Subject: Peroxide vapour machine for our rental fleet

We rent disinfection equipment to hospitals and laboratories. We need a mobile hydrogen peroxide vapour machine for sealed rooms of up to 300 m³. One person pushes it in, sets it up and leaves. It must then be started and watched from outside. The room's own ventilation clears the vapour afterwards.

It should vaporise 1 to 12 g/min of 35% solution and send it to all sides of the room. Staff must be able to aim it round furniture. It has to take our supplier's 5 litre bottle, 160 mm in diameter, 337 mm high with its cap and up to 6 kg full. We want a record of how much really left the bottle. If a bottle leaks, all of it must stay in the machine and away from the wiring. Supply is a 220 V, 10 A wall socket, and the machine may draw 2 kW.

The units get hard use: dragged over sills, leaned on, and handled by people who have never seen them before. They must pass 900 mm doorways, stand upright in a van with 1.5 m of headroom, and weigh less than 100 kg without the bottle. The handle must carry 400 N downward. With the brakes on, the machine must not tip when someone behind it pushes the handle forward with 200 N. IEC 61010-1 applies. Our drivers change bottles and filters on site, and our workshop does the rest.

We expect to take 120 a year. This is a middle-priced product: cost matters, but so does every day a unit stands in the workshop. The maker builds sheet-metal cabinets. He has no budget for press dies or large steel moulds, and two fitters assemble each machine with hand tools.

**Design reasoning**

## What the brief turns into

Three things decide the layout: 2 kW of power, a liquid that must never meet the wiring, and a tall machine that people lean on. The load cases are 400 N down and 200 N forward on the handle, a 6 kg bottle, and one castor carrying its full 800 N rating at a sill.

| Choice | Alternative | Why it loses |
|---|---|---|
| 30 m³/h of heated carrier air, joined by about 300 m³/h unheated | One heated stream of 300 m³/h | 0.1 kg/s × 1,005 J/kgK × 70 K = 7 kW |
| Drops on a hot floor | A boiling pot | Water leaves first, so the strength of the vapour drifts |
| Castors on outriggers | Castors under the corners | Tips at about 158 N (worked below) |
| Eight louvres set by hand | One motor-driven nozzle | Adds a drive and a rotating seal in the vapour |

## From drop to vapour

12 g/min is 0.2 g/s. At about 2.3 kJ/g it takes 460 W. Two 400 W cartridges in an aluminium block heat a 7.94 mm aluminium can floor. Heating the carrier air by 70 K takes 0.01 kg/s × 1,005 × 70 = 700 W, so a 1,000 W preheater sits below the can. With 200 W for the 24 V supply, the total is 2,000 W, or 9.1 A.

Air rises through a chimney, and a loose bell turns it down onto the floor. The chimney's ports start 44 mm above that floor, so 0.19 litre can collect before liquid reaches the preheater. A thermostat keeps the pump off below 140 °C.

The vapour rises on the machine's axis and joins the large stream only inside the head. The distribution fan therefore meets only the thin vapour already in the room, never the fresh stream.

## Dosing and drives

A peristaltic pump keeps the liquid inside one replaceable tube. It delivers about 0.29 g a turn, so 3.5 to 42 rpm covers the range. The bottle stands on a 10 kg load cell, which records what has left it.

| Drive | Demand | Provided |
|---|---|---|
| Pump, direct | Tube drag, to be measured | 0.22 N·m rated, or 9 N at the 23.8 mm tread radius |
| Distribution fan | About 300 m³/h through mat, duct and louvres, to be measured | 0.2 N·m rated at 3,000 rpm = 63 W |
| Carrier blower | 30 m³/h at 850 Pa = 7 W in the air | 0.05 N·m rated at 9,000 rpm = 47 W |
| Louvre | About 0.25 N·m of felt friction | A finger on its tab |

All three motors run on their own bearings, without a reducer.

## Where a leak goes

The bottle stands in a closed well under a niche with a clear, sealed cover. A diaphragm seals the weighing stem where it passes the well's floor, and a hose leads down to a 5.4 litre stainless tank in the base. A level probe there stops the dosing. The electrics stand in a gasketed box on the right, out of the fan's air. Its 0.57 m² sheds 40 W at about 18 K, taking 4 W/m²K.

## Standing firm

I put the centre of gravity 450 mm up and 10 mm ahead of the middle. With the front wheels trailing inward, the front tipping edge is 315 mm away. At 84 kg the handle, 1,046 mm up, can take 824 N × 315/1,046 = 248 N. Swivels under the cabinet's corners, 240 mm ahead of the middle, would leave a 200 mm arm and 158 N.

The outriggers belong to the 7.94 mm chassis plate. With the wheel trailing outward, the root, at the skirt, sees 800 N × 138 mm / (80 × 7.94²/6 mm³) = 131 MPa. S235 yields at 235 MPa.

The handle is one 32 × 1.5 mm stainless tube on two front feet, open at the bottle's side and overhanging 495 mm to the rear. Each leg carries 200 N × 495 mm = 99 N·m, and 99,000/1,047 mm³ = 95 MPa. Sockets and long ribs spread this moment over the top plate.

## Aiming the vapour

The louvres stand 45° apart and tilt 30° each way, so neighbouring ranges overlap. Each is a slatted ball in a two-piece socket. A felt ring seals it and holds its setting. Four small fixed jets sit higher on the head.

## Pieces for 120 machines

| Family | Material | Process and what it asks |
|---|---|---|
| Chassis plate; skirt | S235; DC01 | Laser; rolled strip. Welded, then powder coated |
| Frame | Aluminium 6061, 6063, 5052 | Sawn and laser-cut, with plain butt joints for welding |
| Panels, door | DC01, 1.21 mm | Laser and brake, sharp bends of one radius; the side panels' corners are rolled |
| Deck, niche | ABS | Vacuum formed: draft of 4° and 3° |
| Well; intake grille | ABS; PA12 | Printed, no tool |
| Niche cover | Polycarbonate | Milled from sheet |
| Head | PP | Rotational moulding; openings cut afterwards |
| Louvres, tabs | PC-ABS, ABS | Small injection moulds, worthwhile at 960 of each a year |
| Can; lid and riser | Aluminium; stainless 316 | Laser, saw, welding |
| Catch tank | Stainless 316 | Two folded U-shapes, welded |
| Pump housing, cover | Acetal, acrylic | Milled; laser-cut |
| Fan duct, electrical box | Aluminium 5052 | Folded tubs with welded rims |

Castors, motors, fans, heaters, HEPA cartridge, switchgear, screen, beacon, lock and bottle are bought.

## Leads, assembly and service

Mains enters by an appliance inlet at the front. The leads pass into the box through six split entries. The remote-start socket and the screen's Wi-Fi serve the operator outside the room, and the beacon does where there is a window. Half a metre of hose hangs behind the bottle, so the bottle comes out before it is uncoupled.

The base is built first, with castors, tank and blower. The frame follows, already carrying plenum, vaporizer, load cell and pump. Then come the box, fan duct, neck, front panel, deck, head and handle, and last the side panels, the door and the niche's cover.

The intake mat changes from outside, behind four screws. The HEPA cartridge and the pump tube are reached through the rear door. A side panel comes off after three screws behind the door: it drops 6 mm and unhooks, the left one together with the door.

## Check against the brief

| Target | Verdict |
|---|---|
| Even spread in 300 m³ | To be tested; the fan moves about one room volume an hour |
| 1 to 12 g/min | To be tested; heat and pump speed suffice on paper |
| 220 V, 2 kW | To be measured: 2,000 W and 9.1 A by the ratings, with no power to spare for the 24 V supply's own loss and the heaters' tolerance; the controller must therefore cap the heaters' mean power, of which the sums above need 1,160 W out of 1,800 W |
| Bottle, record of dose | Bottle fits, with 4 mm all round in the well; weighing accuracy to be tested |
| Leak contained | To be tested for a bottle that bursts: on paper it stands 146 mm deep behind the niche's cover until it has drained; for a slow leak the 5.4 litre tank suffices; to drain, both need the air gap that the cover's seal still lacks |
| 900 mm doorway | Met: 760 mm over the rear outriggers, about 783 mm with both front castors swung out |
| 1.5 m headroom | Met: 1,339 mm |
| Under 100 kg | To be weighed: first estimate 77 kg, sum of the pieces about 84 kg |
| 400 N on the handle | Tube and ribs hold on paper with the load in the middle; at a rear corner one leg may take it all, 189 MPa against about 210 for the stainless, so the legs' sharing must be worked out or the wall thickened to 2 mm; welds to be proof-loaded |
| 200 N forward | To be tested; needs at least 68 kg of machine |
| IEC 61010-1 stability | To be tested: on paper 301/1,339 = 22.5% of the weight on top of the beacon, against 20% |
| Rest of IEC 61010-1 | Not yet shown: insulation, protective earth, surface temperatures and single faults must be assessed before release |
| Hard use | Not yet shown: the outriggers' 131 MPa is static, so shock and fatigue at the skirt's weld have to be calculated; handling by newcomers to be tried |
| Start and watch from outside | To be tested: remote-start socket and Wi-Fi are there, reception through the walls of a sealed room is not proven |
| Filters and bottle on site | Met, with hand tools: four grille screws for the mat, one hose clip for the cartridge; eight thumb screws for the bottle |
| 120 a year, no press dies or large steel moulds | Met for the tooling; the two fitters' hours are not yet estimated |
| Middle price | Not costed; parts and labour still have to be priced |

Fixed castors under the rear corners would stand only 250 mm from the centre of gravity. A pull backward on the handle would tip the machine at 824 × 250/1,046 = 197 N, and a push on the beacon, at 1,339 mm, would reach only 18.7% of the weight. The rear castors therefore stand on outriggers too, 300 mm behind the middle and 340 mm to each side. With an empty bottle the tipping edge is 310 mm away at the rear and 302 mm at the sides. A full one moves the centre of gravity 11 mm forward, which leaves 304 mm in front and 301 mm at the sides: 301/1,339 = 22.5%, with room for an error in my estimate of that centre. The backward pull may reach 824 × 310/1,046 = 244 N. Whoever pushes walks between the rear wheels, which leave 628 mm for the feet, and the width stays within the 783 mm that pass the doorway.

The well's outlet has a 6 mm bore and, at about 0.9 m/s, passes roughly 1.5 litres a minute. A bottle that bursts would overflow an open niche and run down over the mains inlet; no outlet that fits beside the load cell is quick enough to prevent it. The bottle has no strap, so it must travel separately. Someone will still cross a sill with it in place, so a cover of 6 mm polycarbonate keeps bottle and splashes in, and stands 14 mm clear of the bottle for the weighing. It is transparent, so that nobody opens it on standing peroxide. Its foam seal runs all round the opening, and eight thumb screws outside the seal press it more evenly than a hinge and a latch would. Closed all round, though, it lets in no air while the outlet runs full, and the draining would stall after about 0.3 litre. The seal therefore needs a 10 mm gap at its crown, some 240 mm above the standing peroxide. This gap is not yet in the model that follows; it must be cut before the water test, which also has to show that no splash leaves by it. 5 litres on about 190 × 180 mm stand 146 mm deep until they have drained, and push on the cover with about 25 N; a full bottle of water, split open in the well, has to prove cover and diaphragm. Nothing stops anyone from leaving the cover off. Changing the screen means taking off side panels, handle, head and deck. The screen is clamped from behind, with no screws at the front, but the workshop time this costs stays open: the fixing must be changed so that the screen comes out forward, unless the buyer agrees to the hours.

design.py (build123d, millimetres) builds the pieces and their assembly, and ends with product, the parts list, where each made piece names the folder of its shop programs. Its other words: bodies: what moves as one, the first standing still; joins: how the copies of a body hold; joints: a tree, each at 0 in the pose drawn; stops: copies that meet at the end of a range; rolls: how it runs on the floor; cables: drawn only; order: each copy with the way it comes from, and how far; show: about six seconds of the product at work; along: threaded on before the wire is fixed; carries: the load of its use; yearly: how many are made in a year; spec: the ratings, loads, sizes and flows of such a product; drives: what moves each axis; tools: tool points with their payload. Part 1 of 5:

FILE: design.py
"""Vaporized hydrogen peroxide room sterilizer.

Peroxide is pumped from a weighed bottle onto the hot floor of a can. Warm carrier air takes the vapour up a riser
into the head, where a larger stream from the distribution fan blows it out through eight louvres and four jets.
The fan's air runs in a duct from the grille to the head, and the electrics stand in a sealed box.
What is spilt in the bottle's bay runs into a catch tank in the base.
It has no catalyst: the ventilation of the room clears the vapour afterwards.
"""
import functools
import math

from build123d import *


# Stock
SKIN, SHEET, STOUT, PLATE, SLAB = 1.21, 1.52, 1.9, 4.76, 7.94  # gauges
BEND_R = 1.5
EDGE_BREAK, SLAB_CHAMFER = 0.3, 0.5  # on the cut edges that a hand meets
SPUN = 0.91
PITCH = {3: 0.5, 4: 0.7, 5: 0.8, 6: 1, 8: 1.25, 12: 1.75}
CLEARANCE = {3: 3.4, 4: 4.5, 5: 5.5, 6: 6.6, 8: 9, 12: 13}
CLINCH_HOLE, STANDOFF_HOLE = 5.4, 4.2
RIVET_NUT_D, RIVET_NUT_L, RIVET_NUT_FLANGE = 6, 11, 1  # M4
FOAM_T, FOAM_SQUEEZED = 3, 2
RELIEF, RELIEF_DEPTH = 1.6, 0.7  # behind threads of pitch 1


def sin(degrees):
    return math.sin(math.radians(degrees))


def cos(degrees):
    return math.cos(math.radians(degrees))


def tan(degrees):
    return math.tan(math.radians(degrees))


def grid(xs, ys):
    return [(x, y) for x in xs for y in ys]


def four(x, y):
    return grid((-x, x), (-y, y))


def ring(radius, count, start=0):
    return [(radius * cos(start + k * 360 / count), radius * sin(start + k * 360 / count)) for k in range(count)]


# Plan of the cabinet: flat in front and behind, the sides swell a little
HALF_WIDTH = 270
HALF_DEPTH = 270
CORNER_R, FLARE, KNEE_Y, KNEE_R = 40, 4.5, 140, 600
CORNER_X = HALF_WIDTH - (HALF_DEPTH - KNEE_Y) * tan(FLARE)
RIGHT_SIDE = [(CORNER_X, -HALF_DEPTH, CORNER_R), (HALF_WIDTH, -KNEE_Y, KNEE_R), (HALF_WIDTH, KNEE_Y, KNEE_R), (CORNER_X, HALF_DEPTH, CORNER_R)]
PLAN = RIGHT_SIDE + [(-x, -y, r) for x, y, r in RIGHT_SIDE]
BASE_TOP, DECK_Z = 280, 825

# Base and castors
# Braked swivels in front and fixed castors behind stand on outriggers. With the swivels trailing inward and the wheels blocked,
# it takes 248 N forward on the rail to tip it, and more than a fifth of its weight on top of the beacon in any direction (IEC 61010-1, 7.4).
SKIRT_T, SKIRT_IN, SKIRT_GAP = 2.66, 2.5, 0.6
CASTOR_H, WHEEL_D, WHEEL_W, TRAIL, AXLE_D = 125, 100, 32, 30, 10
CASTORS, FIXED_CASTORS = grid((-295, 295), (-355,)), grid((-340, 340), (300,))
OUTRIGGER_ROOTS, OUTRIGGER_W, OUTRIGGER_BLEND = grid((-220, 220), (-230,)) + grid((-220, 220), (230,)), 80, 60
CASTOR_STEM, CASTOR_WASHER = (12, 30), (24, 13, 2.5)
CASTOR_PEG, CASTOR_PEG_AT, CASTOR_PEG_HOLE = (8, 6), (0, -20), 8.5  # keeps a fixed castor in line
FORK_HALF, FORK_T, FORK_TOP, RACE_D, RACE_Z, KINGPIN_D = 18, 3, 111, 52, 119, 12
PEDAL_PIVOT, PEDAL_END, PEDAL_SHOE, PEDAL_TRAVEL = (41, 105), 95, 20, 15
CHASSIS_TOP = CASTOR_H + SLAB

# Catch tank under the well's drain: 5.4 L, more than a whole bottle
TANK_HALF, TANK_FRONT, TANK_BACK, TANK_TOP, TANK_LIP, TANK_FLANGE = 112, -257, -62, 263, 3, 15
TANK_FLOOR, TANK_SCREWS = CHASSIS_TOP + SKIN, grid((-98, 98), (TANK_BACK + 8,))
TANK_PROBE_AT, TANK_PROBE_D, TANK_PROBE_THREAD, TANK_PROBE_STEM, TANK_VENT = (-98, -98), 12, 10, (8, 143), 14  # the tank breathes round the probe's stem
COCK_AT, COCK_HOLE, COCK_L, COCK_TURN, NIPPLE_L, NIPPLE_BORE = (0, -232), 24, 40, 90, 25, 8
PIPE_D, PIPE_PITCH, PIPE_THREAD = 13.16, 25.4 / 19, 9  # G 1/4, ISO 228

# Frame
POST, POST_WALL, POST_X, POST_Y = 30, 2, 135, 238
POSTS = four(POST_X, POST_Y)
FRAME_X, FRAME_Y = POST_X + POST / 2, POST_Y + POST / 2
FOOT_W, FOOT_L, FOOT_T, FOOT_BOLT_Y = POST + 10, 2 * FRAME_Y + 10, 6, 120
POST_Z = CHASSIS_TOP + FOOT_T
PANEL_TOP = DECK_Z - 1
TOP_Z = PANEL_TOP - SKIN
TOP_UNDER, SHELF_UNDER = TOP_Z - PLATE, BASE_TOP - PLATE
TOP_WIDTH, TOP_CORNER = 510, 36
PANEL_SCREW_Z = (310, 550, 790)
FRONT_FIXINGS = grid((-70, 70), (-POST_Y,))
PIN_D, PIN_L = 5, 10
LOOM_HOLE, LOOM_BORE = 30, 24
TOP_LOOM, SCREEN_LOOM, SHELF_LOOM = (116, 0), (126, -170), (115, 95)
SHELF_STUD, CHASSIS_STUD, EARTH_STUD_L, TAG_T = (0, 60), (200, 70), 16, 0.8
SIDE_BAR, SIDE_BAR_Z, TUB_SCREW_Y = (6, 30), (352, 650), 120

# The tubs of the electrics and the fan: half width, bottom, top and depth
BOX, FAN_DUCT = (195, 300, 798, 98), (138, 315, 790, 76)
TUB_BEND, CORNER_GAP, RIM_W, RIM_SCREW_OUT, RIM_SCREW_PITCH = 2, 0.2, 18, 10, 145
TUB_SCREWS, TUB_WASHER = grid((-TUB_SCREW_Y, TUB_SCREW_Y), SIDE_BAR_Z), (9, 4.3, 0.8)

# Panels
SEAM_X, SEAM = 146, 0.8
PANEL_H = PANEL_TOP - BASE_TOP
RETURN, LAP, TONGUE_HALF, TONGUE, DOOR_GAP = 14, 20, 95, 44, 2
SHOULDER_SCREW = (5, 1.6)  # diameter and length of its shoulder
PANEL_LIFT = 6
GRILLE, GRILLE_T, GRILLE_Z = (220, 180), 14, 436
GRILLE_WINDOW, GRILLE_SLATS, GRILLE_MULLION, GRILLE_SCREWS, GRILLE_SUNK = (186, 146), 11, 4, four(102, 82), 2.5
MAT, MAT_T, MAT_SQUEEZED = (192, 152), 6, 5
LATTICE_SLOT, LATTICE_PITCH, LATTICE_COUNT = (9, 46), (11.5, 50), (16, 3)  # too narrow for a finger
HINGE_Z, HINGE_LEAF, HINGE_H, HINGE_T, HINGE_HOLES = (370, 690), 24, 50, 5, grid((15,), (-15, 15))
LOCK_AT, LOCK_REACH, LOCK_CAM = (95, 552), HALF_DEPTH - POST_Y + POST / 2, 40
LOCK_D, LOCK_PITCH, LOCK_FLATS, LOCK_NUT = 22, 1.5, 20, (27, 5)  # four flats keep the lock from turning in the door
LOCK_HOLE, LOCK_HOLE_FLATS = 22.5, 20.3  # the standard quarter-turn cut-out, 22.5 x 20.1, with room for the powder
WING = (44, 9, 18)  # the lock's knob, by which the door is pulled
VENT_SLOT, VENT_SLOTS = (90, 6), grid((-55, 55), range(380, 500, 14))  # for the carrier air, which has its own filter
DOOR_STUD, PANEL_STUD, FRONT_STUD = (-112, 450), (200, 330), (-86, -240)

# Niche and bottle
NICHE_R, NICHE_FLOOR, NICHE_TOP, NICHE_CORNER, NICHE_EDGE = 105, 404, 785, 50, 6
NICHE_DEPTH, NICHE_BACK_R, NICHE_DRAFT, NICHE_WALL, NICHE_FLANGE = 182, 32, 3, 2.4, 18
NICHE_Y = -HALF_DEPTH + SKIN
NICHE_COVER, NICHE_SEAL = (141, 371, 806, 6), (3, 11)  # half width, bottom, top and thickness; the seal's edges, outside the opening
NICHE_SCREWS = grid((-48, 48), (380,)) + grid((-133, 133), (430, 600, 770))
BOTTLE_D, BOTTLE_Y, BOTTLE_NECK, BOTTLE_SHOULDER, BOTTLE_H, BOTTLE_WALL = 160, -178, 92, 276, 323, 1.5
CAP_D, CAP_H, CAP_TOP = 104, 25, 337
BAIL_Z, BAIL_HALF, BAIL_L, BAIL_R, BAIL_TURN, BAIL_DROP = 289, 76, 100, 74, 60, 30
EAR_R, EAR_Z, EAR_D, EAR_HOLE, EAR_T = 63, 305, 14, 5, 3
WELL_D, WELL_MOUTH = 168, 174
WELL_Z, WELL_WALL, WELL_EDGE, WELL_FUNNEL, BOND_LINE = 365, 3, 5, (398, 408), 0.1
WELL_RIM, WELL_RIM_Z, WELL_LIP, WELL_TOP = 13, (404, 418), 1, 430  # leans in above, so that it meets the niche with a blunt edge
COLLAR_D, COLLAR_BORE, COLLAR_H = 44, 34, 6
BOOT_T, BOOT_CUFF, BOOT_GRIP = 0.8, 2.5, 0.97  # its cuffs are 3% under size
DRAIN_AT, DRAIN_D, DRAIN_BORE, DRAIN_END = (45, -150), 12, 8, TANK_TOP - 15
CELL, CELL_HOLES, CELL_SPAN, RISER_BLOCK = (130, 24, 22), (-7.5, 7.5), 100, (30, 20, 30)  # single-point load cell
ARM, ARM_REACH, STEM_D, STEM_L, STEM_WASHER = (52, 20, 12), 24, 20, 34, (11, 6.7, 1)
STEM_SEAL, STEM_GROOVE_D, STEM_GROOVE_H = (10, 2), 14, 1.6  # an O-ring under the pan, squeezed 20%
CELL_X, CELL_Z = -ARM_REACH - CELL_SPAN / 2, BASE_TOP + RISER_BLOCK[2]
STEM_Z = CELL_Z + CELL[2] + ARM[2]
PAN_Z, PAN_D, PAN_H = STEM_Z + STEM_L, 159, 9  # centres the bottle clear of the well
PAN_DRAINS, PAN_DRAIN_D = ring(70, 4, 45), 6
BOTTLE_Z = PAN_Z + STOUT
OVERLOAD_GAP = 0.5  # set by two nuts

# Sockets in the front panel
SOCKET_Z = 349
INLET_X, REMOTE_X, PROBE_X, USB_X, AERIAL_X = -82, -36, 9, 68, 113
INLET_HOLE, INLET_SCREWS = (27.6, 20), 40  # IEC 60320 C14, screw flange
USB_HOLE, USB_SCREWS = (15, 8), 28
REMOTE_D, PROBE_D = 12, 20
AERIAL_D, AERIAL_PITCH = 6.35, 25.4 / 36  # SMA, IEC 61169-15: 1/4-36 UNS
LEGEND, LEGENDS = (26, 13, 1), grid((REMOTE_X, PROBE_X, USB_X), (298,))

# Deck
LIP_OUT, LIP_H, LIP_R = 6, 18, 8
SHOULDER_IN, SHOULDER_Z, SHOULDER_R = 10, 900, 18
DECK_DRAFT, DECK_WALL = 4, 3.5
LIP_BLEND, CONSOLE_BLEND = 4, 7
CONSOLE_HALF, CONSOLE_FRONT_Z, CONSOLE_R, SCREEN_SLOPE = 165, 915, 7, 19.5
CREST_Y, CREST_R, BACK_SLOPE = -94, 40, 8
CONSOLE_FRONT_Y = -HALF_DEPTH + SHOULDER_IN + (CONSOLE_FRONT_Z - DECK_Z) * tan(DECK_DRAFT)
CREST_Z = CONSOLE_FRONT_Z + (CREST_Y - CONSOLE_FRONT_Y) * tan(SCREEN_SLOPE)
SCREEN, SCREEN_PROUD, SCREEN_UP, TOUCH, DISPLAY = (208, 146), 5, 83, (182, 124), (154, 86)
SCREEN_HOLE_R = 3.5
SCREEN_HOLE, SCREEN_DEEP, SCREEN_SCREWS, CLAMP_L = (192, 134), 28, four(82, 30), 90
SCREEN_GASKET_OUT, SCREEN_GASKET_W = 1.5, 3  # round the cut-out, in a groove of the bezel; the clamps squeeze it
STOP_Z, STOP_D, STOP_TRAVEL = 864, 22, 4  # on the right side, at the hand of whoever works the screen
DECK_BLOCKS, DECK_BLOCK_D, DECK_THREAD = grid((-178, 178), (-222, 222)), 25, 18
DECK_UNDER = SHOULDER_Z - DECK_WALL

# Rail
RAIL_D, RAIL_WALL, RAIL_BEND = 32, 1.5, 70
RAIL_X, RAIL_Y, RAIL_Z, RAIL_FLARE = 219, -215, 1046, 8
RAIL_BACK = 280
RAIL_BACK_X = RAIL_X + (RAIL_BACK - RAIL_Y) * tan(RAIL_FLARE)
RAIL_FEET = grid((-RAIL_X, RAIL_X), (RAIL_Y,))
SOCKET_D, SOCKET_WALL, SOCKET_H, PLUG_H, PLUG_SPIGOT = 42, 4.8, 68, 6, 18
RIB_H, RIB_TAIL, RIB_END = 62, 14, 240

# Neck, head and beacon
NECK_D, NECK_TOP = 180, 1036
NECK_WALL, NECK_FLANGE, NECK_BORE, NECK_SCREWS = 3, 190, 136, ring(77, 4, 45)
NECK_Z = TOP_Z + PLATE
NECK_LEAD_Z, NECK_LEAD_HOLE = 865, 12
HEAD_R, HEAD_TOP = 200, 1210
HEAD_WALL, SPIGOT_D, SPIGOT_Z, HEAD_MOUTH = 4, 171.6, 1008, 152
HEAD_SCREW_Z, HEAD_SCREW_ANGLES = 1022, (22.5, 90, 157.5)
HEAD_PROFILE = [(0, SPIGOT_Z), (SPIGOT_D / 2, SPIGOT_Z, 6), (SPIGOT_D / 2, NECK_TOP, 0.5), (93, NECK_TOP), (150, 1057, 150),
                (HEAD_R, 1105, 80), (HEAD_R, 1186, 50), (118, HEAD_TOP, 250), (0, HEAD_TOP)]
OUTLET_COUNT, OUTLET_R, OUTLET_Z = 8, 211, 1142
OUTLET_ANGLES = [(k + 0.5) * 360 / OUTLET_COUNT for k in range(OUTLET_COUNT)]
BOSS_D, BOSS_DRAFT, BOSS_EDGE, BOSS_BLEND = 104, 3, 6, 8
JET_ANGLES, JET_R, JET_Z, JET_D, JET_BORE = (45, 135, 225, 315), 190, 1188, 29, 7
JET_PAD_R, JET_HOLE, JET_SHANK, JET_BARB, JET_GASKET_D = 12, 12, 14, 0.3, 20
BEACON_D, BEACON_BASE, BEACON_LENS = 94, 40, 87
LENS_RIBS, LENS_RIB_PITCH, LENS_RIB_H = 11, 6, 0.6
BEACON_SCREWS, BEACON_LEAD_HOLE, BEACON_GASKET_D = ring(32, 3, 90), 14, 88
STUB_D, STUB_L, STUB_THREAD, LEAD_OUT, LEAD_UP = 12, 14, 8, 30, 11  # M12 plugs of beacon and fan, IEC 61076-2-101

# Outlets: z points out of the head, from the face of the boss
RING_D, RING_FACE_D, RING_H, RING_MOUTH = 93, 80, 11, 65
OUTLET_HOLE, SLEEVE_D, SLEEVE_L, BARB, OUTLET_GASKET_D = 83, 82.6, 26, 0.6, 91
BALL_D, BALL_Z, BALL_HALF, BALL_BORE, BALL_PLAY, LOUVRE_TILT = 71.7, -7, 15, 63.2, 0.15, 30
BALL_BACK, BALL_KNEE, BALL_INLET = 24, 7, 50.4  # the ball runs on so far behind that it covers its seal at full tilt
TAIL_Z, TAIL_WALL = -34.5, 1.6  # a ring behind the ball, which meets the bore of the seat at full tilt
SEAL_Z, SEAL_BORE, SEAL_GROOVE_D, SEAL_GROOVE_W, SEAT_THREAD, SEAT_PITCH = -12.5, 70.3, 77, 4, 78, 1
SLAT_YS, SLAT_T, SLAT_DRAFT, LOUVRE_DRAFT = (-22, -11, 0, 11, 22), 1.9, 0.6, 1
SLAT_FILLET, EDGE_FILLET, KNEE_BLEND = 1.2, 0.8, 10  # half the wall, and less in the two narrow outer passages
SPRUE_D, SPRUE_DRAFT = 3.6, 1.5  # at the gate
TAB, TAB_GRIP, TAB_END_DRAFT = (26, 4.6, 9), 5, 4

# Air and vapour, from the blower up, all on the axis of the head
DUCT_D, DUCT_WALL, DUCT_HOLE = 38.1, 1.6, 56  # 1.5 inch sanitary tube
FERRULE_D, FERRULE_L, FERRULE_GAP = 50.5, 21.5, 1.5  # ISO 2852 clamp joint
MOUNT_D, MOUNT_H, MOUNT_THREAD, BLOWER_FOOT = 20, 20, 7, 3
BLOWER_X, BLOWER_Z, BLOWER_R, BLOWER_W, BLOWER_TOP, BLOWER_EYE = 37, 213, 56, 44, 294, 50  # off its mounts, the outlet clears the shelf
BLOWER_MOUNTS = grid((BLOWER_X - 42, BLOWER_X + 42), (-36, 36))
FILTER_AT, FILTER_Z, FILTER_D, FILTER_L, FILTER_NECK, FILTER_CAP = (BLOWER_X, 180), 292, 120, 170, 20, 6
PLEATS, PLEAT_DEPTH = 72, 22  # 0.5 m2, which loses 95 Pa at 30 m3/h
FILTER_SPIGOT_Z, FILTER_SPIGOT_WALL, ELBOW_WALL, ELBOW_R = 252, 2, 4, 36
SLEEVE_Z, HOSE_SLEEVE_L, HOSE_SLEEVE_WALL, BAND_W = 281, 55, 3.5, 9
SLEEVE_CLIP_Z = (SLEEVE_Z + 6.5, SLEEVE_Z + HOSE_SLEEVE_L - 11)
BLOCK_Z, BLOCK, BLOCK_D, BLOCK_BORE = 525, (104, 92, 25), 124, 52
BLOCK_SCREWS, STANDOFFS, STANDOFF_D = four(46, 24), four(20, 38), 12
STANDOFF_L, STANDOFF_STUD, STANDOFF_THREAD, BLOCK_THREAD, PROBE_THREAD = BLOCK_Z - BASE_TOP, 9, 14, 11, 9
CARTRIDGE_X, CARTRIDGE_D, CARTRIDGE_L, CARTRIDGE_Z = 35, 10, 80, 15
BLOCK_PROBE, THERMOSTAT_AT, DOSING_THERMOSTAT_AT, CAN_EARTH, WASHER_T = (12, 19), (-4, 12), (0, -36), (-21, 53), 1
CONICAL_WASHER = (9, 4.3)  # DIN 6796 for M4
CAN_Z = BLOCK_Z + BLOCK[2]
CAN_D, CAN_WALL, CAN_H, FLANGE_D, LID_SCREWS = 88.9, 3, 84, 126, ring(54, 6)
FLANGE_Z = CAN_Z + SLAB + CAN_H
GASKET_T, GASKET_SQUEEZED = 2, 1.6
LID_Z = FLANGE_Z + SLAB + GASKET_SQUEEZED
LID_TOP = LID_Z + PLATE
BEACON_Z = HEAD_TOP + GASKET_SQUEEZED
CHIMNEY_Z, CHIMNEY_TOP, PORT_D, PORT_ANGLES = BLOCK_Z - 5, 636, 18, (45, 135)
CHIMNEY_PORT_Z = 611  # the can holds 0.19 L below the ports
BAFFLE_D, BAFFLE_BORE, BAFFLE_Z, BAFFLE_SEAT, BAFFLE_ROOF = 62, 59, 584, 14, 3
LOWER_JOINT, UPPER_JOINT = CHIMNEY_Z - FERRULE_L - FERRULE_GAP / 2, LID_TOP + FERRULE_L + FERRULE_GAP / 2
PREHEATER_Z, PREHEATER_D = 314, 63
NEEDLE_Y, NEEDLE_D, NEEDLE_WALL, NEEDLE_Z, NEEDLE_TOP = 35, 3, 0.5, 634, 680
JACKET_T, JACKET_CLIP_Z, LAGGING_T = 12, (CAN_Z + 5, LID_Z - 1), 6
CLAMP_BOLT, CLAMP_GAP, CLAMP_LUG, BEAD_R = 37, 2, 8, 21.75
RISER_Z, RISER_TOP = UPPER_JOINT + FERRULE_GAP / 2 + FERRULE_L, 1135
RISER_PORT_Z = RISER_TOP - 20
CONE_D, CONE_ANGLE = 124, 35
PLENUM_LEFT, PLENUM_RIGHT, PLENUM_FRONT, PLENUM_BACK, PLENUM_Z, PLENUM_FLANGE = FOAM_SQUEEZED - FRAME_X, 80, -78, 165, 720, 20
PLENUM_SCREWS = grid((-125, -50, 60), (PLENUM_FRONT - 12, PLENUM_BACK + 12))

# Fan duct: x toward the front, y up, z out of its floor
FAN_CENTRE, FAN_D, FAN_EYE, FAN_H, FAN_BLADES, FAN_SCREWS = (0, GRILLE_Z), 175, 124, 72, 7, ring(29, 4, 45)
INLET_RING_D, INLET_THROAT, INLET_RING_H, INLET_RING_T, INLET_RING_SCREWS = 166, 116, 14, 1, ring(76, 4, 45)
FAN_PLATE, FAN_PLATE_T, FAN_PLATE_SCREWS, FAN_PLATE_HOLE, FAN_OPENING = (182, 96), 3.04, four(84, 40), 34, 76
AIR_WINDOW, AIR_WINDOW_AT, AIR_WINDOW_R, AIR_GASKET_W = (196, 52), (-30, 754), 6, 6
HATCH_Z, HATCH_MARGIN, HATCH_DEEP = FAN_DUCT[3] + PLATE + FOAM_SQUEEZED + SKIN, 3, 24
SEAL_GRIP, SEAL_WALL, SEAL_FLARE, SEAL_PRESSED = 6, 1, 35, 0.3

# Dosing pump: z along the shaft from the motor's face, y up
PUMP_X, PUMP_Y, PUMP_Z = -72, 150, 380
MOTOR, MOTOR_L, MOTOR_PILOT, MOTOR_SCREWS, SHAFT_D, SHAFT_L, SHAFT_FLAT = 42.3, 48, 22, four(15.5, 15.5), 5, 24, 2  # NEMA 17
BRACKET_T, BRACKET_W, BRACKET_FOOT, BRACKET_SCREWS = 2.66, 90, 40, grid((-34, 34), (-26,))
HOUSING, HOUSING_H, HOUSING_FLOOR, TRACK_R, COVER_T, COVER_SCREWS = 68, 25, 4, 26.5, 3, four(29.5, 29.5)
HOUSING_CORNER, COVER_THREAD, SINK_M3 = 6, 9, 6.8
HOUSING_SPIGOT_D, HOUSING_SPIGOT_L = 28, 2.4  # reaches through the bracket, and centres the track on the motor's pilot
TUBE_D, TUBE_BORE, TUBE_SLOT, PINCH = 4.8, 1.6, 4.6, 2.7  # the rollers squeeze its two walls by 16%
CLIP_W, CLIP_WIRE = 4, 0.4
TUBE_TOP = HOUSING / 2 + CLIP_W + 1  # its clips bear on the housing, so that it cannot creep
TUBE_R = TRACK_R - TUBE_D / 2
ROTOR_D, ROTOR_T, ROTOR_Z, SET_SCREW_L = 50, 9, 7.8, 10
ROTOR_EDGE, ROLLER_EDGE = 0.3, 0.5
ROLLER_D, ROLLER_W, ROLLER_LIP, SPACER_D, SPACER_BORE, SPACER_H = 17, 9, 2, 6.5, 4.2, 2.5
BEARING = (4, 13, 5)  # 624
ROLLERS = ring(TRACK_R - PINCH - ROLLER_D / 2, 3, 30)
BEARING_Z = ROTOR_Z + ROTOR_T + SPACER_H
TUBE_Z = BEARING_Z + BEARING[2] / 2
HOSE_D, HOSE_BORE, HOSE_BEND, SUCTION_Z, HOSE_Z = 5, 2.5, 14, 708, 704
LOOP_X, LOOP_Y, LOOP_Z, HOSE_HOLE = 42, -91, 470, 9  # 0.5 m of hose hangs behind the bottle, which comes out before it is uncoupled
SUCTION_GUIDES, DOSING_GUIDES, GUIDE_HOLE = (-25, 60, 145), (105, 145), 5
UNION_L, UNION_BARB, VALVE_L, COUPLING_L, COUPLING_ELBOW, SPOUT_L = 4, 7, 30, 20, (7, 15), 10
PUMP_DRAIN_D, PUMP_DRAIN_THREAD, PUMP_DRAIN_L, PUMP_DRAIN_BORE = 8, 6, 20, 5  # what a split tube loses drips into the tray, beside the sensor
TRAY_D, TRAY_H, TRAY_AT, LEAK_SENSOR, LEAK_SENSOR_AT = 90, 18, (PUMP_X, 199), (22, 11), (PUMP_X, 177)

# Electrical plate: x toward the rear, y up, z out of the plate
DIN_Z, DIN_AT, DIN_L, DIN_END = 410, 95, 184, 7  # EN 60715 rail 35 x 7.5
TERMINALS_AT, CONTACTOR_AT, RELAYS_AT = 42, 92, (130, 162)
BREAKER_RAIL_AT, BREAKER_RAIL_L, BREAKER_LIFT, MODULE = -58, 104, 35, 18
SWITCH_AT, BREAKER_AT = BREAKER_RAIL_AT - MODULE, BREAKER_RAIL_AT + MODULE
DIN_SCREWS, BREAKER_RAIL_SCREWS = ([(middle + way * (length / 2 - DIN_END), DIN_Z) for way in (-1, 1)] for middle, length in ((DIN_AT, DIN_L), (BREAKER_RAIL_AT, BREAKER_RAIL_L)))
MAINS_FILTER_AT, MAINS_FILTER_SCREWS = (-20, 329), (-42, 42)
MAINS_FILTER_FIXINGS = [(MAINS_FILTER_AT[0] + x, MAINS_FILTER_AT[1]) for x in MAINS_FILTER_SCREWS]
SUPPLY_AT, SUPPLY, SUPPLY_SCREWS = (0, 555), (215, 115, 30), four(75, 25)
BOARD_AT, BOARD, BOARD_T, BOARD_SCREWS, BOARD_LIFT = (0, 705), (160, 100), 1.6, grid((-74, 0, 74), (-44, 44)), 10
PLATE_STUD = (70, 320)
PLATE_CLINCHES = DIN_SCREWS + MAINS_FILTER_FIXINGS + BREAKER_RAIL_SCREWS
COVER_Z = BOX[3] + PLATE + FOAM_SQUEEZED
WINDOW_AT, WINDOW, WINDOW_CLEAR, WINDOW_SCREWS, NOSE_HOLE = (BREAKER_RAIL_AT, DIN_Z), (100, 76, 13), (78, 52), four(44.5, 31), (74, 46)
FLAP_L, FLAP_T, FLAP_KNUCKLE, FLAP_LUG, FLAP_OPEN = 64, 3, 3.2, 4, 90
FLAP_PIVOT = (30, WINDOW[2] + FLAP_KNUCKLE)
# Split cable entries: place, angle of the row, and the diameters of the leads
ENTRIES = {"mains": ((-112, 320), 0, (7, 3, 3, 3)), "heater": ((135, 512), 90, (6, 5, 5)), "drive": ((165, 585), 90, (6, 6, 4, 3)),
           "probe": ((135, 715), 90, (3, 3, 1.6, 1.6, 1.6, 1.6)), "front": ((-135, 705), 90, (4, 4, 4, 3)), "top": ((0, 782), 0, (5, 4, 4))}
ENTRY_W, ENTRY_PITCH, ENTRY_LIP = 16, 12, 3
BOARD_PLUGS = {"supply": (-60, -42), "contactor": (-38, -42), "fan": (-17, -42), "blower": (16, -42),
               "block relay": (38, -43), "air relay": (50, -43), "coil": (62, -43),
               "load cell": (-74, 26), "probe": (-74, 4), "remote": (-74, -18),
               "pump": (74, -24), "block probe": (74, -6), "vapour probe": (74, 8), "thermostat": (74, 19), "dosing thermostat": (74, 32),
               "screen": (-20, 44), "beacon": (16, 44), "stop": (34, 44), "tank": (46, 44), "leak": (59, 44)}

# Working planes
UP, DOWN, FRONT, REAR, LEFT, RIGHT = (0, 0, 1), (0, 0, -1), (0, -1, 0), (0, 1, 0), (-1, 0, 0), (1, 0, 0)
FRONT_FACE = Plane((0, -HALF_DEPTH, 0), RIGHT, FRONT)
SCREEN_FACE = Plane(Vector(0, CONSOLE_FRONT_Y + SCREEN_UP * cos(SCREEN_SLOPE), CONSOLE_FRONT_Z + SCREEN_UP * sin(SCREEN_SLOPE)), RIGHT, (0, -sin(SCREEN_SLOPE), cos(SCREEN_SLOPE)))
STOP_FACE = Plane((HALF_WIDTH - SHOULDER_IN - (STOP_Z - DECK_Z) * tan(DECK_DRAFT), 0, STOP_Z), REAR, (cos(DECK_DRAFT), 0, sin(DECK_DRAFT)))
GRILLE_FACE = Plane((-HALF_WIDTH, 0, GRILLE_Z), FRONT, LEFT)
PUMP_FACE = Plane((PUMP_X, PUMP_Y, PUMP_Z), LEFT, REAR)
PLATE_FACE, DUCT_FACE = Plane((FRAME_X + STOUT, 0, 0), REAR, RIGHT), Plane((-FRAME_X - STOUT, 0, 0), FRONT, LEFT)
BOARD_FACE = Plane(PLATE_FACE.from_local_coords((*BOARD_AT, BOARD_LIFT - STOUT)), REAR, RIGHT)
WINDOW_FACE = Plane(PLATE_FACE.from_local_coords((*WINDOW_AT, COVER_Z + STOUT)), REAR, RIGHT)


def radial(radius, z, angle):
    """The plane that faces outward from the head's axis, y up."""
    return Plane((radius * cos(angle), radius * sin(angle), z), (-sin(angle), cos(angle), 0), (cos(angle), sin(angle), 0))


OUTLET_FACES = [radial(OUTLET_R, OUTLET_Z, angle) for angle in OUTLET_ANGLES]
JET_FACES = [radial(JET_R, JET_Z, angle) for angle in JET_ANGLES]
HEAD_SCREW_FACES = [radial(NECK_D / 2, HEAD_SCREW_Z, angle) for angle in HEAD_SCREW_ANGLES]
ON_BASE = (Align.CENTER, Align.CENTER, Align.MIN)
HANGING = (Align.CENTER, Align.CENTER, Align.MAX)


# Sketching aids

def rounded(corners):
    """A closed outline through corners (x, y) or (x, y, radius)."""
    with BuildSketch() as outline:
        with BuildLine():
            Polyline([corner[:2] for corner in corners], close=True)
        make_face()
        for x, y, *radius in corners:
            if radius and radius[0] > 0:
                fillet(outline.vertices().sort_by_distance((x, y, 0))[0], radius[0])
    face = outline.face()
    return face if face.normal_at().Z > 0 else -face


def shifted(corners, by, closed=True):
    """The same corners moved to the left of their line, with their radii following."""
    points, moved = [Vector(*corner[:2]) for corner in corners], []
    ways = [(b - a).normalized() for a, b in zip(points, points[1:] + points[:1] * closed)]
    for k, (x, y, *radius) in enumerate(corners):
        before, after = ways[k - 1 if closed or k else 0], ways[min(k, len(ways) - 1)]
        left = Vector(-before.Y - after.Y, before.X + after.X) / (1 + before.dot(after))
        turn = math.copysign(1, before.cross(after).Z)
        moved.append((x + by * left.X, y + by * left.Y, max(radius[0] - by * turn, 0) if radius and radius[0] else 0))
    return moved


def folded(corners, thickness, inside=BEND_R):
    """The section of a sheet that lies to the left of a line; corners without a radius get the usual bend."""
    line = [corners[0]]
    for a, b, c in zip(corners, corners[1:], corners[2:]):
        outer = (b[0] - a[0]) * (c[1] - b[1]) > (b[1] - a[1]) * (c[0] - b[0])
        line.append(b if len(b) > 2 else (*b, inside + thickness * outer))
    line.append(corners[-1])
    return rounded(line + shifted(line, thickness, closed=False)[::-1])


def turned(corners):
    """A solid of revolution about z, from corners (radius, z)."""
    with BuildPart() as solid:
        revolve(Plane.XZ * rounded(corners), Axis.Z)
    return solid.part


def annulus(outer, bore, z0, z1):
    return turned([(bore / 2, z0), (outer / 2, z0), (outer / 2, z1), (bore / 2, z1)])


def sector(r, z0, z1, angle):
    with BuildPart() as solid:
        with BuildSketch(Plane.XZ):
            add(rounded([(0, z0), (r, z0), (r, z1), (0, z1)]))
        revolve(axis=Axis.Z, revolution_arc=angle)
    return solid.part


def blind_thread(d, depth):
    """What drill and tap take out below z = 0."""
    core, drilled = d - PITCH[d], depth + 3 * PITCH[d]
    return turned([(0, 0), (d / 2, 0), (d / 2, -depth), (core / 2, -depth), (core / 2, -drilled), (0, -drilled - core / 2 / tan(59))])


def at(point, way=UP):
    """The place at a point, with z along a way."""
    return Plane(point, z_dir=way).location


def on(plane, points, height=0, way=1):
    """Places on a working plane, z outward (1) or inward (-1)."""
    return [plane.location * Pos(x, y, height) * Rot(0, 90 - 90 * way, 0) for x, y in points]


def level(points, z, way=1):
    return on(Plane.XY, points, z, way)


def around(centre, points):
    return [(centre[0] + x, centre[1] + y) for x, y in points]


def rims(edges, thickness=SKIN):
    """Those edges of a cut that run along a sheet's two faces."""
    return [edge for edge in edges if abs(edge.length - thickness) > 1e-3]


def piped(points, bend, outer, bore):
    """A tube along straights and bends of one radius."""
    with BuildPart() as pipe:
        with BuildLine() as path:
            FilletPolyline(points, radius=bend)
        with BuildSketch(Plane(points[0], z_dir=Vector(points[1]) - Vector(points[0]))):
            Circle(outer / 2)
            Circle(bore / 2, mode=Mode.SUBTRACT)
        sweep(path=path.line)
    return pipe.part


# Base and frame

CASTOR_STEMS, FOOT_FIXINGS = CASTORS + FIXED_CASTORS, four(POST_X, FOOT_BOLT_Y)


def make_chassis_plate(broken=True):
    """The plan of the cabinet with four outriggers; 800 N on one castor gives 131 MPa at its root."""
    with BuildPart() as plate:
        with BuildSketch(Plane.XY.offset(CASTOR_H)) as outline:
            add(rounded(PLAN))
            for root, castor in zip(OUTRIGGER_ROOTS, CASTOR_STEMS):
                SlotCenterPoint(root, castor, OUTRIGGER_W)
            for root in OUTRIGGER_ROOTS:
                fillet(outline.vertices().sort_by_distance((*root, 0))[:2], OUTRIGGER_BLEND)
            holes = ((CASTOR_STEMS, CLEARANCE[CASTOR_STEM[0]]), (around(CASTOR_PEG_AT, FIXED_CASTORS), CASTOR_PEG_HOLE), (FOOT_FIXINGS, CLEARANCE[8]),
                     (BLOWER_MOUNTS, CLEARANCE[5]), (TANK_SCREWS + [CHASSIS_STUD], 5), ([COCK_AT], COCK_HOLE))
            for points, d in holes:
                with Locations(points):
                    Circle(d / 2, mode=Mode.SUBTRACT)
        extrude(amount=SLAB)
        if broken:
            chamfer([edge for face in plate.faces().filter_by(Plane.XY) for edge in face.outer_wire().edges()], SLAB_CHAMFER)
    return plate.part


def make_skirt(broken=True):
    outside = shifted(PLAN, SKIRT_IN)
    back = HALF_DEPTH - SKIRT_IN
    line = [(-SKIRT_GAP / 2, back), *outside[4:], *outside[:4], (SKIRT_GAP / 2, back)]  # butt weld at the rear
    with BuildPart() as skirt:
        extrude(Plane.XY.offset(CHASSIS_TOP) * folded(line, SKIRT_T), BASE_TOP - 1 - CHASSIS_TOP)
        if broken:
            ends = skirt.edges().filter_by(Axis.Z).filter_by_position(Axis.X, -SKIRT_GAP, SKIRT_GAP)
            chamfer(rims(skirt.edges().group_by(Axis.Z)[-1] + ends, SKIRT_T), EDGE_BREAK)
    return skirt.part


def make_tank_trough():
    """Floor and sides of the catch tank. It runs on past the hood, as a land for the weld and behind as a foot."""
    top, front, back = TANK_TOP + TANK_LIP, TANK_FRONT - TANK_LIP, TANK_BACK + TANK_FLANGE
    with BuildPart() as trough:
        section = folded([(-TANK_HALF, top), (-TANK_HALF, CHASSIS_TOP), (TANK_HALF, CHASSIS_TOP), (TANK_HALF, top)], SKIN)
        extrude(Plane.XZ.offset(-back) * section, back - front)
        for points, d in ((TANK_SCREWS, CLEARANCE[5]), ([COCK_AT], NIPPLE_BORE)):
            with Locations(level(points, TANK_FLOOR)):
                Hole(d / 2, SKIN)
    return trough.part


def make_tank_hood():
    """Front, top and back of the catch tank, welded tight into the trough."""
    with BuildPart() as hood:
        section = folded([(TANK_BACK, TANK_FLOOR), (TANK_BACK, TANK_TOP), (TANK_FRONT, TANK_TOP), (TANK_FRONT, TANK_FLOOR)], SKIN)
        extrude(Plane.YZ * section, TANK_HALF - SKIN - 0.05, both=True)
        fillet(hood.edges().filter_by(Axis.Y).group_by(Axis.Z)[0], BEND_R)
        for point, d in ((DRAIN_AT, DRAIN_D + 1), (TANK_PROBE_AT, TANK_VENT)):
            with Locations((*point, TANK_TOP)):
                Hole(d / 2, SKIN)
    return hood.part


def make_foot_bar():
    with BuildPart() as bar:
        Box(FOOT_W, FOOT_L, FOOT_T, align=ON_BASE)
        with Locations(grid((0,), (-FOOT_BOLT_Y, FOOT_BOLT_Y))):
            Hole(CLEARANCE[8] / 2)
    return bar.part


def make_post():
    with BuildPart() as post:
        with BuildSketch(Plane.XY.offset(POST_Z)):
            Rectangle(POST, POST)
            Rectangle(POST - 2 * POST_WALL, POST - 2 * POST_WALL, mode=Mode.SUBTRACT)
        extrude(amount=TOP_UNDER - POST_Z)
        with Locations([at((0, 0, z), REAR) for z in PANEL_SCREW_Z]):
            Cylinder(RIVET_NUT_D / 2, POST + 2, mode=Mode.SUBTRACT)
    return post.part


SIDE_BAR_L = 2 * POST_Y - POST
SIDE_BAR_HOLES = [at((SIDE_BAR[0] / 2, y, 0), RIGHT) for y in (-TUB_SCREW_Y, TUB_SCREW_Y)]


def make_side_bar():
    with BuildPart() as bar:
        Box(SIDE_BAR[0], SIDE_BAR_L, SIDE_BAR[1])
        with Locations(SIDE_BAR_HOLES):
            Hole(4 / 2)
    return bar.part


CELL_FIXINGS, ARM_FIXINGS = (grid((CELL_X + way * CELL_SPAN / 2 + x for x in CELL_HOLES), (BOTTLE_Y,)) for way in (-1, 1))
OVERLOAD_AT = (-ARM_REACH, BOTTLE_Y)
BRACKET_FIXINGS = around((PUMP_X, PUMP_Y), BRACKET_SCREWS)
SHELF_PINS = FRONT_FIXINGS + around(TRAY_AT, [(way * 38, 27) for way in (-1, 1)])  # for the front panel and the drip tray


def make_shelf():
    with BuildPart() as shelf:
        with BuildSketch(Plane.XY.offset(SHELF_UNDER)):
            Rectangle(2 * FRAME_X, 2 * FRAME_Y)
            with Locations(POSTS):
                Rectangle(POST + 0.1, POST + 0.1, mode=Mode.SUBTRACT)
            Circle(DUCT_HOLE / 2, mode=Mode.SUBTRACT)
            holes = ((STANDOFFS + CELL_FIXINGS + [OVERLOAD_AT], CLEARANCE[6]), (BRACKET_FIXINGS, 4), ([SHELF_STUD], 5), (SHELF_PINS, PIN_D),
                     ([SHELF_LOOM], LOOM_HOLE), ([FILTER_AT], BLOWER_EYE + 0.1), ([DRAIN_AT], DRAIN_D + 1), ([TANK_PROBE_AT], TANK_PROBE_D))
            for points, d in holes:
                with Locations(points):
                    Circle(d / 2, mode=Mode.SUBTRACT)
        extrude(amount=PLATE)
    return shelf.part


def make_top_plate():
    with BuildPart() as plate:
        with BuildSketch(Plane.XY.offset(TOP_UNDER)):
            RectangleRounded(TOP_WIDTH, 2 * FRAME_Y, TOP_CORNER)
            holes = (([(0, 0)], NECK_BORE), ([TOP_LOOM, SCREEN_LOOM], LOOM_HOLE), (RAIL_FEET, CLEARANCE[8]), (DECK_BLOCKS, CLEARANCE[6]),
                     (PLENUM_SCREWS, CLEARANCE[4] + 0.3), (NECK_SCREWS + FRONT_FIXINGS, 4))
            for points, d in holes:
                with Locations(points):
                    Circle(d / 2, mode=Mode.SUBTRACT)
        extrude(amount=PLATE)
    return plate.part


SOCKET_INSIDE = [(SOCKET_D / 2 - SOCKET_WALL + 1, SOCKET_H), (SOCKET_D / 2 - SOCKET_WALL, SOCKET_H - 1), (SOCKET_D / 2 - SOCKET_WALL, 0)]


def make_rail_socket():
    with BuildPart() as socket:
        add(turned([(SOCKET_D / 2, 0), (SOCKET_D / 2, SOCKET_H), *SOCKET_INSIDE]))
    return socket.part


def make_rail_rib():
    """Takes the moment of the overhanging rail from its socket back over the top plate: 400 N on the rail gives 33 MPa."""
    root = RAIL_Y + SOCKET_D / 2
    with BuildPart() as rib:
        with BuildSketch(Plane.YZ.offset(-PLATE / 2)):
            add(rounded([(root, 0), (RIB_END, 0), (RIB_END, RIB_TAIL, 8), (root, RIB_H)]))
        extrude(amount=PLATE)
    return rib.part


# Covers

def side_section():
    """The right side, from lap to lap; the laps lie on the posts."""
    edge, lap = SEAM_X + SEAM / 2, FRAME_Y + SKIN
    return folded([(edge - LAP, -lap), (edge, -lap), (edge, -HALF_DEPTH), *RIGHT_SIDE, (edge, HALF_DEPTH), (edge, lap), (edge - LAP, lap)], SKIN)


def side_panel(broken):
    """Goes on low, outside the skirt, and is lifted until its front lap hooks behind three shoulder screws; three screws behind the door keep it up."""
    with BuildPart() as panel:
        extrude(Plane.XY.offset(BASE_TOP) * side_section(), PANEL_H)
        if broken:
            chamfer(rims(panel.faces().filter_by(Plane.XY).edges() + panel.edges().group_by(Axis.X)[0]), EDGE_BREAK)
        with Locations((0, 0, BASE_TOP)):  # lets the laps pass over the skirt
            Box(2 * (SEAM_X + SEAM / 2 + BEND_R + SKIN), 3 * HALF_DEPTH, PANEL_LIFT, align=ON_BASE, mode=Mode.SUBTRACT)
        with Locations([at((POST_X, FRAME_Y, z), REAR) for z in PANEL_SCREW_Z]):
            Cylinder(CLEARANCE[5] / 2, 4 * SKIN, mode=Mode.SUBTRACT)
        with BuildSketch(Plane.XZ.offset(FRAME_Y)), Locations(grid((POST_X,), PANEL_SCREW_Z)):  # hooked slots
            with Locations((0, PANEL_LIFT / 2)):
                SlotCenterToCenter(PANEL_LIFT, CLEARANCE[5], 90)
            with Locations((-LAP / 2, PANEL_LIFT)):
                SlotCenterToCenter(LAP, CLEARANCE[5])
        extrude(amount=SKIN, mode=Mode.SUBTRACT)
        with Locations(at((PANEL_STUD[0], HALF_DEPTH, PANEL_STUD[1]), REAR)):  # for the earth stud
            Hole(5 / 2, SKIN)
    return panel.part


HINGE_FIXINGS = [(x, z + dz) for z in HINGE_Z for x, dz in HINGE_HOLES]


def make_right_panel(broken=True):
    with BuildPart() as panel:
        add(side_panel(broken))
        with BuildSketch(Plane.YZ.offset(HALF_WIDTH)), Locations((WINDOW_AT[0], WINDOW_AT[1] + PANEL_LIFT / 2)):  # for the window over switch and breaker
            RectangleRounded(WINDOW[0] + 3, WINDOW[1] + 3 + PANEL_LIFT, 4)
        extrude(amount=-SKIN, mode=Mode.SUBTRACT)
        if broken:
            chamfer(rims(panel.edges(Select.LAST)), EDGE_BREAK)
    return panel.part


def make_left_panel(broken=True):
    with BuildPart() as panel:
        add(side_panel(broken).mirror(Plane.YZ))
        with BuildSketch(GRILLE_FACE):  # a lattice that carries the mat and guards the fan
            with GridLocations(*LATTICE_PITCH, *LATTICE_COUNT):
                SlotOverall(*LATTICE_SLOT[::-1], 90)
            with Locations(GRILLE_SCREWS):
                Circle(CLINCH_HOLE / 2)
        extrude(amount=-SKIN, mode=Mode.SUBTRACT)
        with BuildSketch(Plane.XZ.offset(-HALF_DEPTH)), Locations([(-SEAM_X - x, z) for x, z in HINGE_FIXINGS]):
            Circle(CLINCH_HOLE / 2)
        extrude(amount=SKIN, mode=Mode.SUBTRACT)
    return panel.part


def pan_panel(gap):
    """Front panel and door: a face with four returns, standing in front, a gap from the side panels."""
    half, curve = SEAM_X + SEAM / 2 - gap, BEND_R + SKIN
    low, high = BASE_TOP + gap - SEAM, PANEL_TOP - gap + SEAM
    face, back = -HALF_DEPTH, -HALF_DEPTH + RETURN
    with BuildPart() as panel:
        across = folded([(-half, back), (-half, face), (half, face), (half, back)], SKIN)
        extrude(Plane.XY.offset(low + curve) * across, high - low - 2 * curve)
        upright = folded([(back, high), (face, high), (face, low), (back, low)], SKIN)
        extrude(Plane.YZ * upright, half - curve, both=True)
    return panel.part


NICHE = [(-NICHE_R, NICHE_FLOOR, NICHE_CORNER), (NICHE_R, NICHE_FLOOR, NICHE_CORNER), (NICHE_R, NICHE_TOP, NICHE_R - 2), (-NICHE_R, NICHE_TOP, NICHE_R - 2)]


def make_front_panel(broken=True):
    with BuildPart() as panel:
        add(pan_panel(SEAM))
        for z, d in ((BASE_TOP, PIN_D + 0.7), (TOP_Z, CLEARANCE[5])):  # tongues for the pins and the screws
            with BuildSketch(Plane.XY.offset(z)):
                add(rounded([(-TONGUE_HALF, RETURN - HALF_DEPTH), (TONGUE_HALF, RETURN - HALF_DEPTH), (TONGUE_HALF, TONGUE - HALF_DEPTH, 5), (-TONGUE_HALF, TONGUE - HALF_DEPTH, 5)]))
                with Locations(FRONT_FIXINGS):
                    Circle(d / 2, mode=Mode.SUBTRACT)
            extrude(amount=SKIN)
        with Locations((*FRONT_STUD, BASE_TOP + SKIN)):  # for the earth stud
            Hole(5 / 2, SKIN)
        with BuildSketch(FRONT_FACE):
            add(rounded(NICHE))
        extrude(amount=-SKIN, mode=Mode.SUBTRACT)
        if broken:
            chamfer(rims(panel.edges(Select.LAST)), EDGE_BREAK)
        with BuildSketch(FRONT_FACE):
            for x, hole, span in ((INLET_X, INLET_HOLE, INLET_SCREWS), (USB_X, USB_HOLE, USB_SCREWS)):
                with Locations((x, SOCKET_Z)):
                    RectangleRounded(*hole, 1)
                    with GridLocations(span, 0, 2, 1):
                        Circle(CLEARANCE[3] / 2)
            for x, d in ((REMOTE_X, REMOTE_D), (PROBE_X, PROBE_D), (AERIAL_X, AERIAL_D)):
                with Locations((x, SOCKET_Z)):
                    Circle(d / 2 + 0.15)
            with Locations(NICHE_SCREWS):
                Circle(CLINCH_HOLE / 2)
        extrude(amount=-SKIN, mode=Mode.SUBTRACT)
    return panel.part

def make_door(broken=True):
    with BuildPart() as door:
        add(pan_panel(DOOR_GAP), rotation=(0, 0, 180))
        returns = door.edges().group_by(Axis.Y)[0]
        with BuildSketch(Plane.XZ.offset(-HALF_DEPTH)), Locations(VENT_SLOTS):
            SlotOverall(*VENT_SLOT)
        extrude(amount=SKIN, mode=Mode.SUBTRACT)
        if broken:
            chamfer(rims(door.edges(Select.LAST) + returns), EDGE_BREAK)
        with BuildSketch(Plane.XZ.offset(-HALF_DEPTH)):
            for points, d in (([(x - SEAM_X, z) for x, z in HINGE_FIXINGS], CLINCH_HOLE), ([DOOR_STUD], 5)):
                with Locations(points):
                    Circle(d / 2)
        extrude(amount=SKIN, mode=Mode.SUBTRACT)
        with BuildSketch(Plane.XZ.offset(-HALF_DEPTH)), Locations(LOCK_AT):
            Circle(LOCK_HOLE / 2)
            Rectangle(LOCK_HOLE_FLATS, LOCK_HOLE_FLATS, mode=Mode.INTERSECT)
        extrude(amount=SKIN, mode=Mode.SUBTRACT)
    return door.part


@functools.cache
def niche_form(skin):
    """The room of the niche on a slab, grown by a skin: the forming tool when the skin is 0."""
    face = Plane.XZ.offset(-NICHE_Y - skin)
    with BuildPart() as form:
        extrude(face * rounded(shifted(NICHE, NICHE_EDGE - skin + skin * tan(NICHE_DRAFT))), -NICHE_DEPTH, taper=NICHE_DRAFT)
        fillet(form.edges().group_by(Axis.Y)[-1], NICHE_BACK_R + skin)
        with BuildSketch(face), Locations((0, (NICHE_FLOOR + NICHE_TOP) / 2)):
            Rectangle(2 * NICHE_R + 100, NICHE_TOP - NICHE_FLOOR + 100)
        extrude(amount=20)
        fillet(form.faces().filter_by(Plane.XZ).sort_by(Axis.Y)[1].inner_wires()[0].edges(), NICHE_EDGE - skin)
    return form.part


HOSE_HOLE_AT = at((-LOOP_X, NICHE_Y + NICHE_DEPTH + NICHE_WALL, HOSE_Z), REAR)


def make_niche():
    with BuildPart() as niche:
        with BuildSketch(Plane.XZ.offset(-NICHE_Y)), Locations((0, (NICHE_FLOOR + NICHE_TOP) / 2)):
            Rectangle(2 * (NICHE_R + NICHE_FLANGE), NICHE_TOP - NICHE_FLOOR + 2 * NICHE_FLANGE)
        extrude(amount=-NICHE_DEPTH - 10)
        add(niche_form(NICHE_WALL), mode=Mode.INTERSECT)
        add(niche_form(0), mode=Mode.SUBTRACT)
        with Locations((0, BOTTLE_Y, NICHE_FLOOR)):
            Cylinder(WELL_MOUTH / 2, 2 * NICHE_CORNER, mode=Mode.SUBTRACT)
        with Locations(HOSE_HOLE_AT):  # for the suction hose
            Cylinder(HOSE_HOLE / 2, 10, mode=Mode.SUBTRACT)
    return niche.part


WELL_FLOOR = WELL_Z + WELL_WALL


def make_well():
    """Closes the niche below the bottle. Its mouth is a funnel, and what is spilt leaves by the drain."""
    r, mouth, outer = WELL_D / 2, WELL_MOUTH / 2, WELL_D / 2 + WELL_WALL
    rim = mouth + WELL_RIM
    collar = [(COLLAR_BORE / 2, WELL_Z), (COLLAR_BORE / 2, WELL_FLOOR + COLLAR_H), (COLLAR_D / 2, WELL_FLOOR + COLLAR_H), (COLLAR_D / 2, WELL_FLOOR)]
    inside = [(r - WELL_WALL, WELL_FLOOR), (r, WELL_FLOOR + WELL_WALL), (r, WELL_FUNNEL[0]), (mouth, WELL_FUNNEL[1]), (mouth, WELL_TOP)]
    outside = [(mouth + WELL_LIP, WELL_TOP), (rim, WELL_RIM_Z[1]), (rim, WELL_RIM_Z[0]), (outer, WELL_RIM_Z[0] - WELL_RIM), (outer, WELL_Z + WELL_EDGE), (outer - WELL_EDGE / 1.25, WELL_Z)]
    with BuildPart() as well:
        with Locations((0, BOTTLE_Y)):
            add(turned(collar + inside + outside))
        add(niche_form(NICHE_WALL + BOND_LINE), mode=Mode.SUBTRACT)
        with Locations((*DRAIN_AT, WELL_FLOOR)):
            Hole(DRAIN_D / 2, WELL_WALL)
    return well.part


def make_niche_cover():
    """Holds back a bottle that bursts: 5 litres stand 146 deep behind it until they have drained."""
    half, low, high, thickness = NICHE_COVER
    with BuildPart() as cover:
        extrude(Plane.XY.offset(FOAM_SQUEEZED) * rounded([(-half, low, 8), (half, low, 8), (half, high, 8), (-half, high, 8)]), thickness)
        chamfer(cover.edges().group_by(Axis.Z)[-1], 1)
        with Locations(level(NICHE_SCREWS, FOAM_SQUEEZED + thickness)):
            Hole(CLEARANCE[4] / 2)
    return cover.part


def make_niche_gasket():
    inner, outer = NICHE_SEAL
    face = Plane.XY.offset(FOAM_SQUEEZED - FOAM_T)
    with BuildPart() as gasket:
        extrude(face * rounded(shifted(NICHE, -outer)), FOAM_T)
        extrude(face * rounded(shifted(NICHE, -inner)), FOAM_T, mode=Mode.SUBTRACT)
    return gasket.part


def make_intake_grille():
    pitch, half = GRILLE_WINDOW[1] / GRILLE_SLATS, (GRILLE_WINDOW[0] - GRILLE_MULLION) / 2
    with BuildPart() as grille:
        with BuildSketch():
            RectangleRounded(*GRILLE, 5)
        extrude(amount=GRILLE_T)
        chamfer(grille.edges().group_by(Axis.Z)[-1], 1.5)
        Box(MAT[0] + 1, MAT[1] + 1, MAT_SQUEEZED, align=ON_BASE, mode=Mode.SUBTRACT)
        for start in (GRILLE_MULLION / 2, -GRILLE_WINDOW[0] / 2):
            with BuildSketch(Plane.YZ.offset(start)), GridLocations(pitch, 0, GRILLE_SLATS, 1):  # slots that fall outward
                add(rounded([(-2, MAT_SQUEEZED - 1), (8, MAT_SQUEEZED - 1), (2, GRILLE_T + 1), (-8, GRILLE_T + 1)]))
            extrude(amount=half, mode=Mode.SUBTRACT)
        with Locations(level(GRILLE_SCREWS, GRILLE_T)):
            CounterBoreHole(CLEARANCE[4] / 2, 4.2, GRILLE_SUNK)
    return grille.part


def make_filter_mat():
    with BuildPart() as mat:
        with BuildSketch(Plane.XY.offset((MAT_SQUEEZED - MAT_T) / 2)):
            RectangleRounded(*MAT, 3)
        extrude(amount=MAT_T)
    return mat.part


@functools.cache
def deck_form(inset, foot=0):
    """Lip, shoulders and console as one solid, set in by a wall and carried on down by a foot."""
    with BuildPart() as lip:
        extrude(Plane.XY.offset(DECK_Z - foot) * rounded(shifted(PLAN, inset - LIP_OUT - foot * tan(DECK_DRAFT))), LIP_H - inset + foot)
        draft(lip.faces().filter_by(Plane.XY, reverse=True), Plane.XY.offset(DECK_Z - foot), DECK_DRAFT)
        fillet(lip.edges().group_by(Axis.Z)[-1], LIP_R - inset)
    with BuildPart() as shoulders:
        extrude(Plane.XY.offset(DECK_Z) * rounded(shifted(PLAN, inset + SHOULDER_IN)), SHOULDER_Z - DECK_Z - inset)
        draft(shoulders.faces().filter_by(Plane.XY, reverse=True), Plane.XY.offset(DECK_Z), DECK_DRAFT)
        fillet(shoulders.edges().group_by(Axis.Z)[-1], SHOULDER_R - inset)
    far = HALF_DEPTH + 30
    roof = [(-far, CREST_Z - (CREST_Y + far) * tan(SCREEN_SLOPE)), (-far, BASE_TOP), (far, BASE_TOP), (far, CREST_Z - (far - CREST_Y) * tan(BACK_SLOPE)), (CREST_Y, CREST_Z, CREST_R)]
    with BuildPart() as console:
        with BuildSketch(Plane.XY.offset(DECK_Z)):
            Rectangle(2 * (CONSOLE_HALF - inset + (SHOULDER_Z - DECK_Z) * tan(DECK_DRAFT)), 2 * (HALF_DEPTH - SHOULDER_IN - inset))
        extrude(amount=NECK_TOP - DECK_Z, taper=DECK_DRAFT)
        extrude(Plane.YZ * rounded(shifted(roof, inset)), far, both=True, mode=Mode.INTERSECT)
        fillet(console.edges() - console.edges().group_by(Axis.Z)[0] - console.edges().filter_by(lambda e: abs(e.center().X) < 1 and abs(e.center().Y) < KNEE_Y), CONSOLE_R - inset)
    with BuildPart() as form:
        add([lip.part, shoulders.part, console.part])
        ledge = form.faces().filter_by(Plane.XY).filter_by_position(Axis.Z, DECK_Z + 1, DECK_Z + LIP_H + 1)[0]
        fillet(ledge.inner_wires()[0].edges(), LIP_BLEND + inset)
        split(bisect_by=Plane.YZ, keep=Keep.BOTTOM)
        fillet(form.edges().sort_by_distance((inset - CONSOLE_HALF, 0, SHOULDER_Z - inset))[0], CONSOLE_BLEND + inset)
        mirror(about=Plane.YZ)
    return form.part


DECK_NECK_HOLE, DECK_RAIL_HOLE, DECK_STOP_HOLE = NECK_D + 2, RAIL_D + 1, STOP_D + 0.5


def make_deck():
    with BuildPart() as deck:
        add(deck_form(0))
        add(deck_form(DECK_WALL, 3), mode=Mode.SUBTRACT)
        with Locations((0, 0, CREST_Z)):
            Cylinder(DECK_NECK_HOLE / 2, 100, mode=Mode.SUBTRACT)
        with Locations(level(RAIL_FEET, SHOULDER_Z)):
            Cylinder(DECK_RAIL_HOLE / 2, 20, mode=Mode.SUBTRACT)
        with BuildSketch(SCREEN_FACE):
            RectangleRounded(*SCREEN_HOLE, SCREEN_HOLE_R)
        extrude(amount=DECK_WALL + 0.5, both=True, mode=Mode.SUBTRACT)
        with Locations(STOP_FACE):
            Cylinder(DECK_STOP_HOLE / 2, 10, mode=Mode.SUBTRACT)
    return deck.part


def make_deck_block():
    with BuildPart() as block:
        Cylinder(DECK_BLOCK_D / 2, DECK_UNDER - TOP_Z, align=ON_BASE)
        add(blind_thread(6, DECK_THREAD), rotation=(180, 0, 0), mode=Mode.SUBTRACT)
    return block.part


def make_screen_clamp():
    x, leg = SCREEN_SCREWS[-1][0], SCREEN_HOLE[0] / 2 + 6
    with BuildPart() as clamp:
        section = folded([(x - 8, -SCREEN_DEEP - SHEET), (leg, -SCREEN_DEEP - SHEET), (leg, -DECK_WALL)], SHEET, 2)
        extrude(Plane.XZ * section, CLAMP_L / 2, both=True)
        with Locations(level(SCREEN_SCREWS[2:], -SCREEN_DEEP)):
            Hole(CLEARANCE[4] / 2)
    return clamp.part


RAIL_PATH = [(-RAIL_X, RAIL_Y, TOP_Z + PLUG_H), (-RAIL_X, RAIL_Y, RAIL_Z), (-RAIL_BACK_X, RAIL_BACK, RAIL_Z),
             (RAIL_BACK_X, RAIL_BACK, RAIL_Z), (RAIL_X, RAIL_Y, RAIL_Z), (RAIL_X, RAIL_Y, TOP_Z + PLUG_H)]


def make_rail():
    with BuildPart() as rail:
        add(piped(RAIL_PATH, RAIL_BEND, RAIL_D, RAIL_D - 2 * RAIL_WALL))
    return rail.part
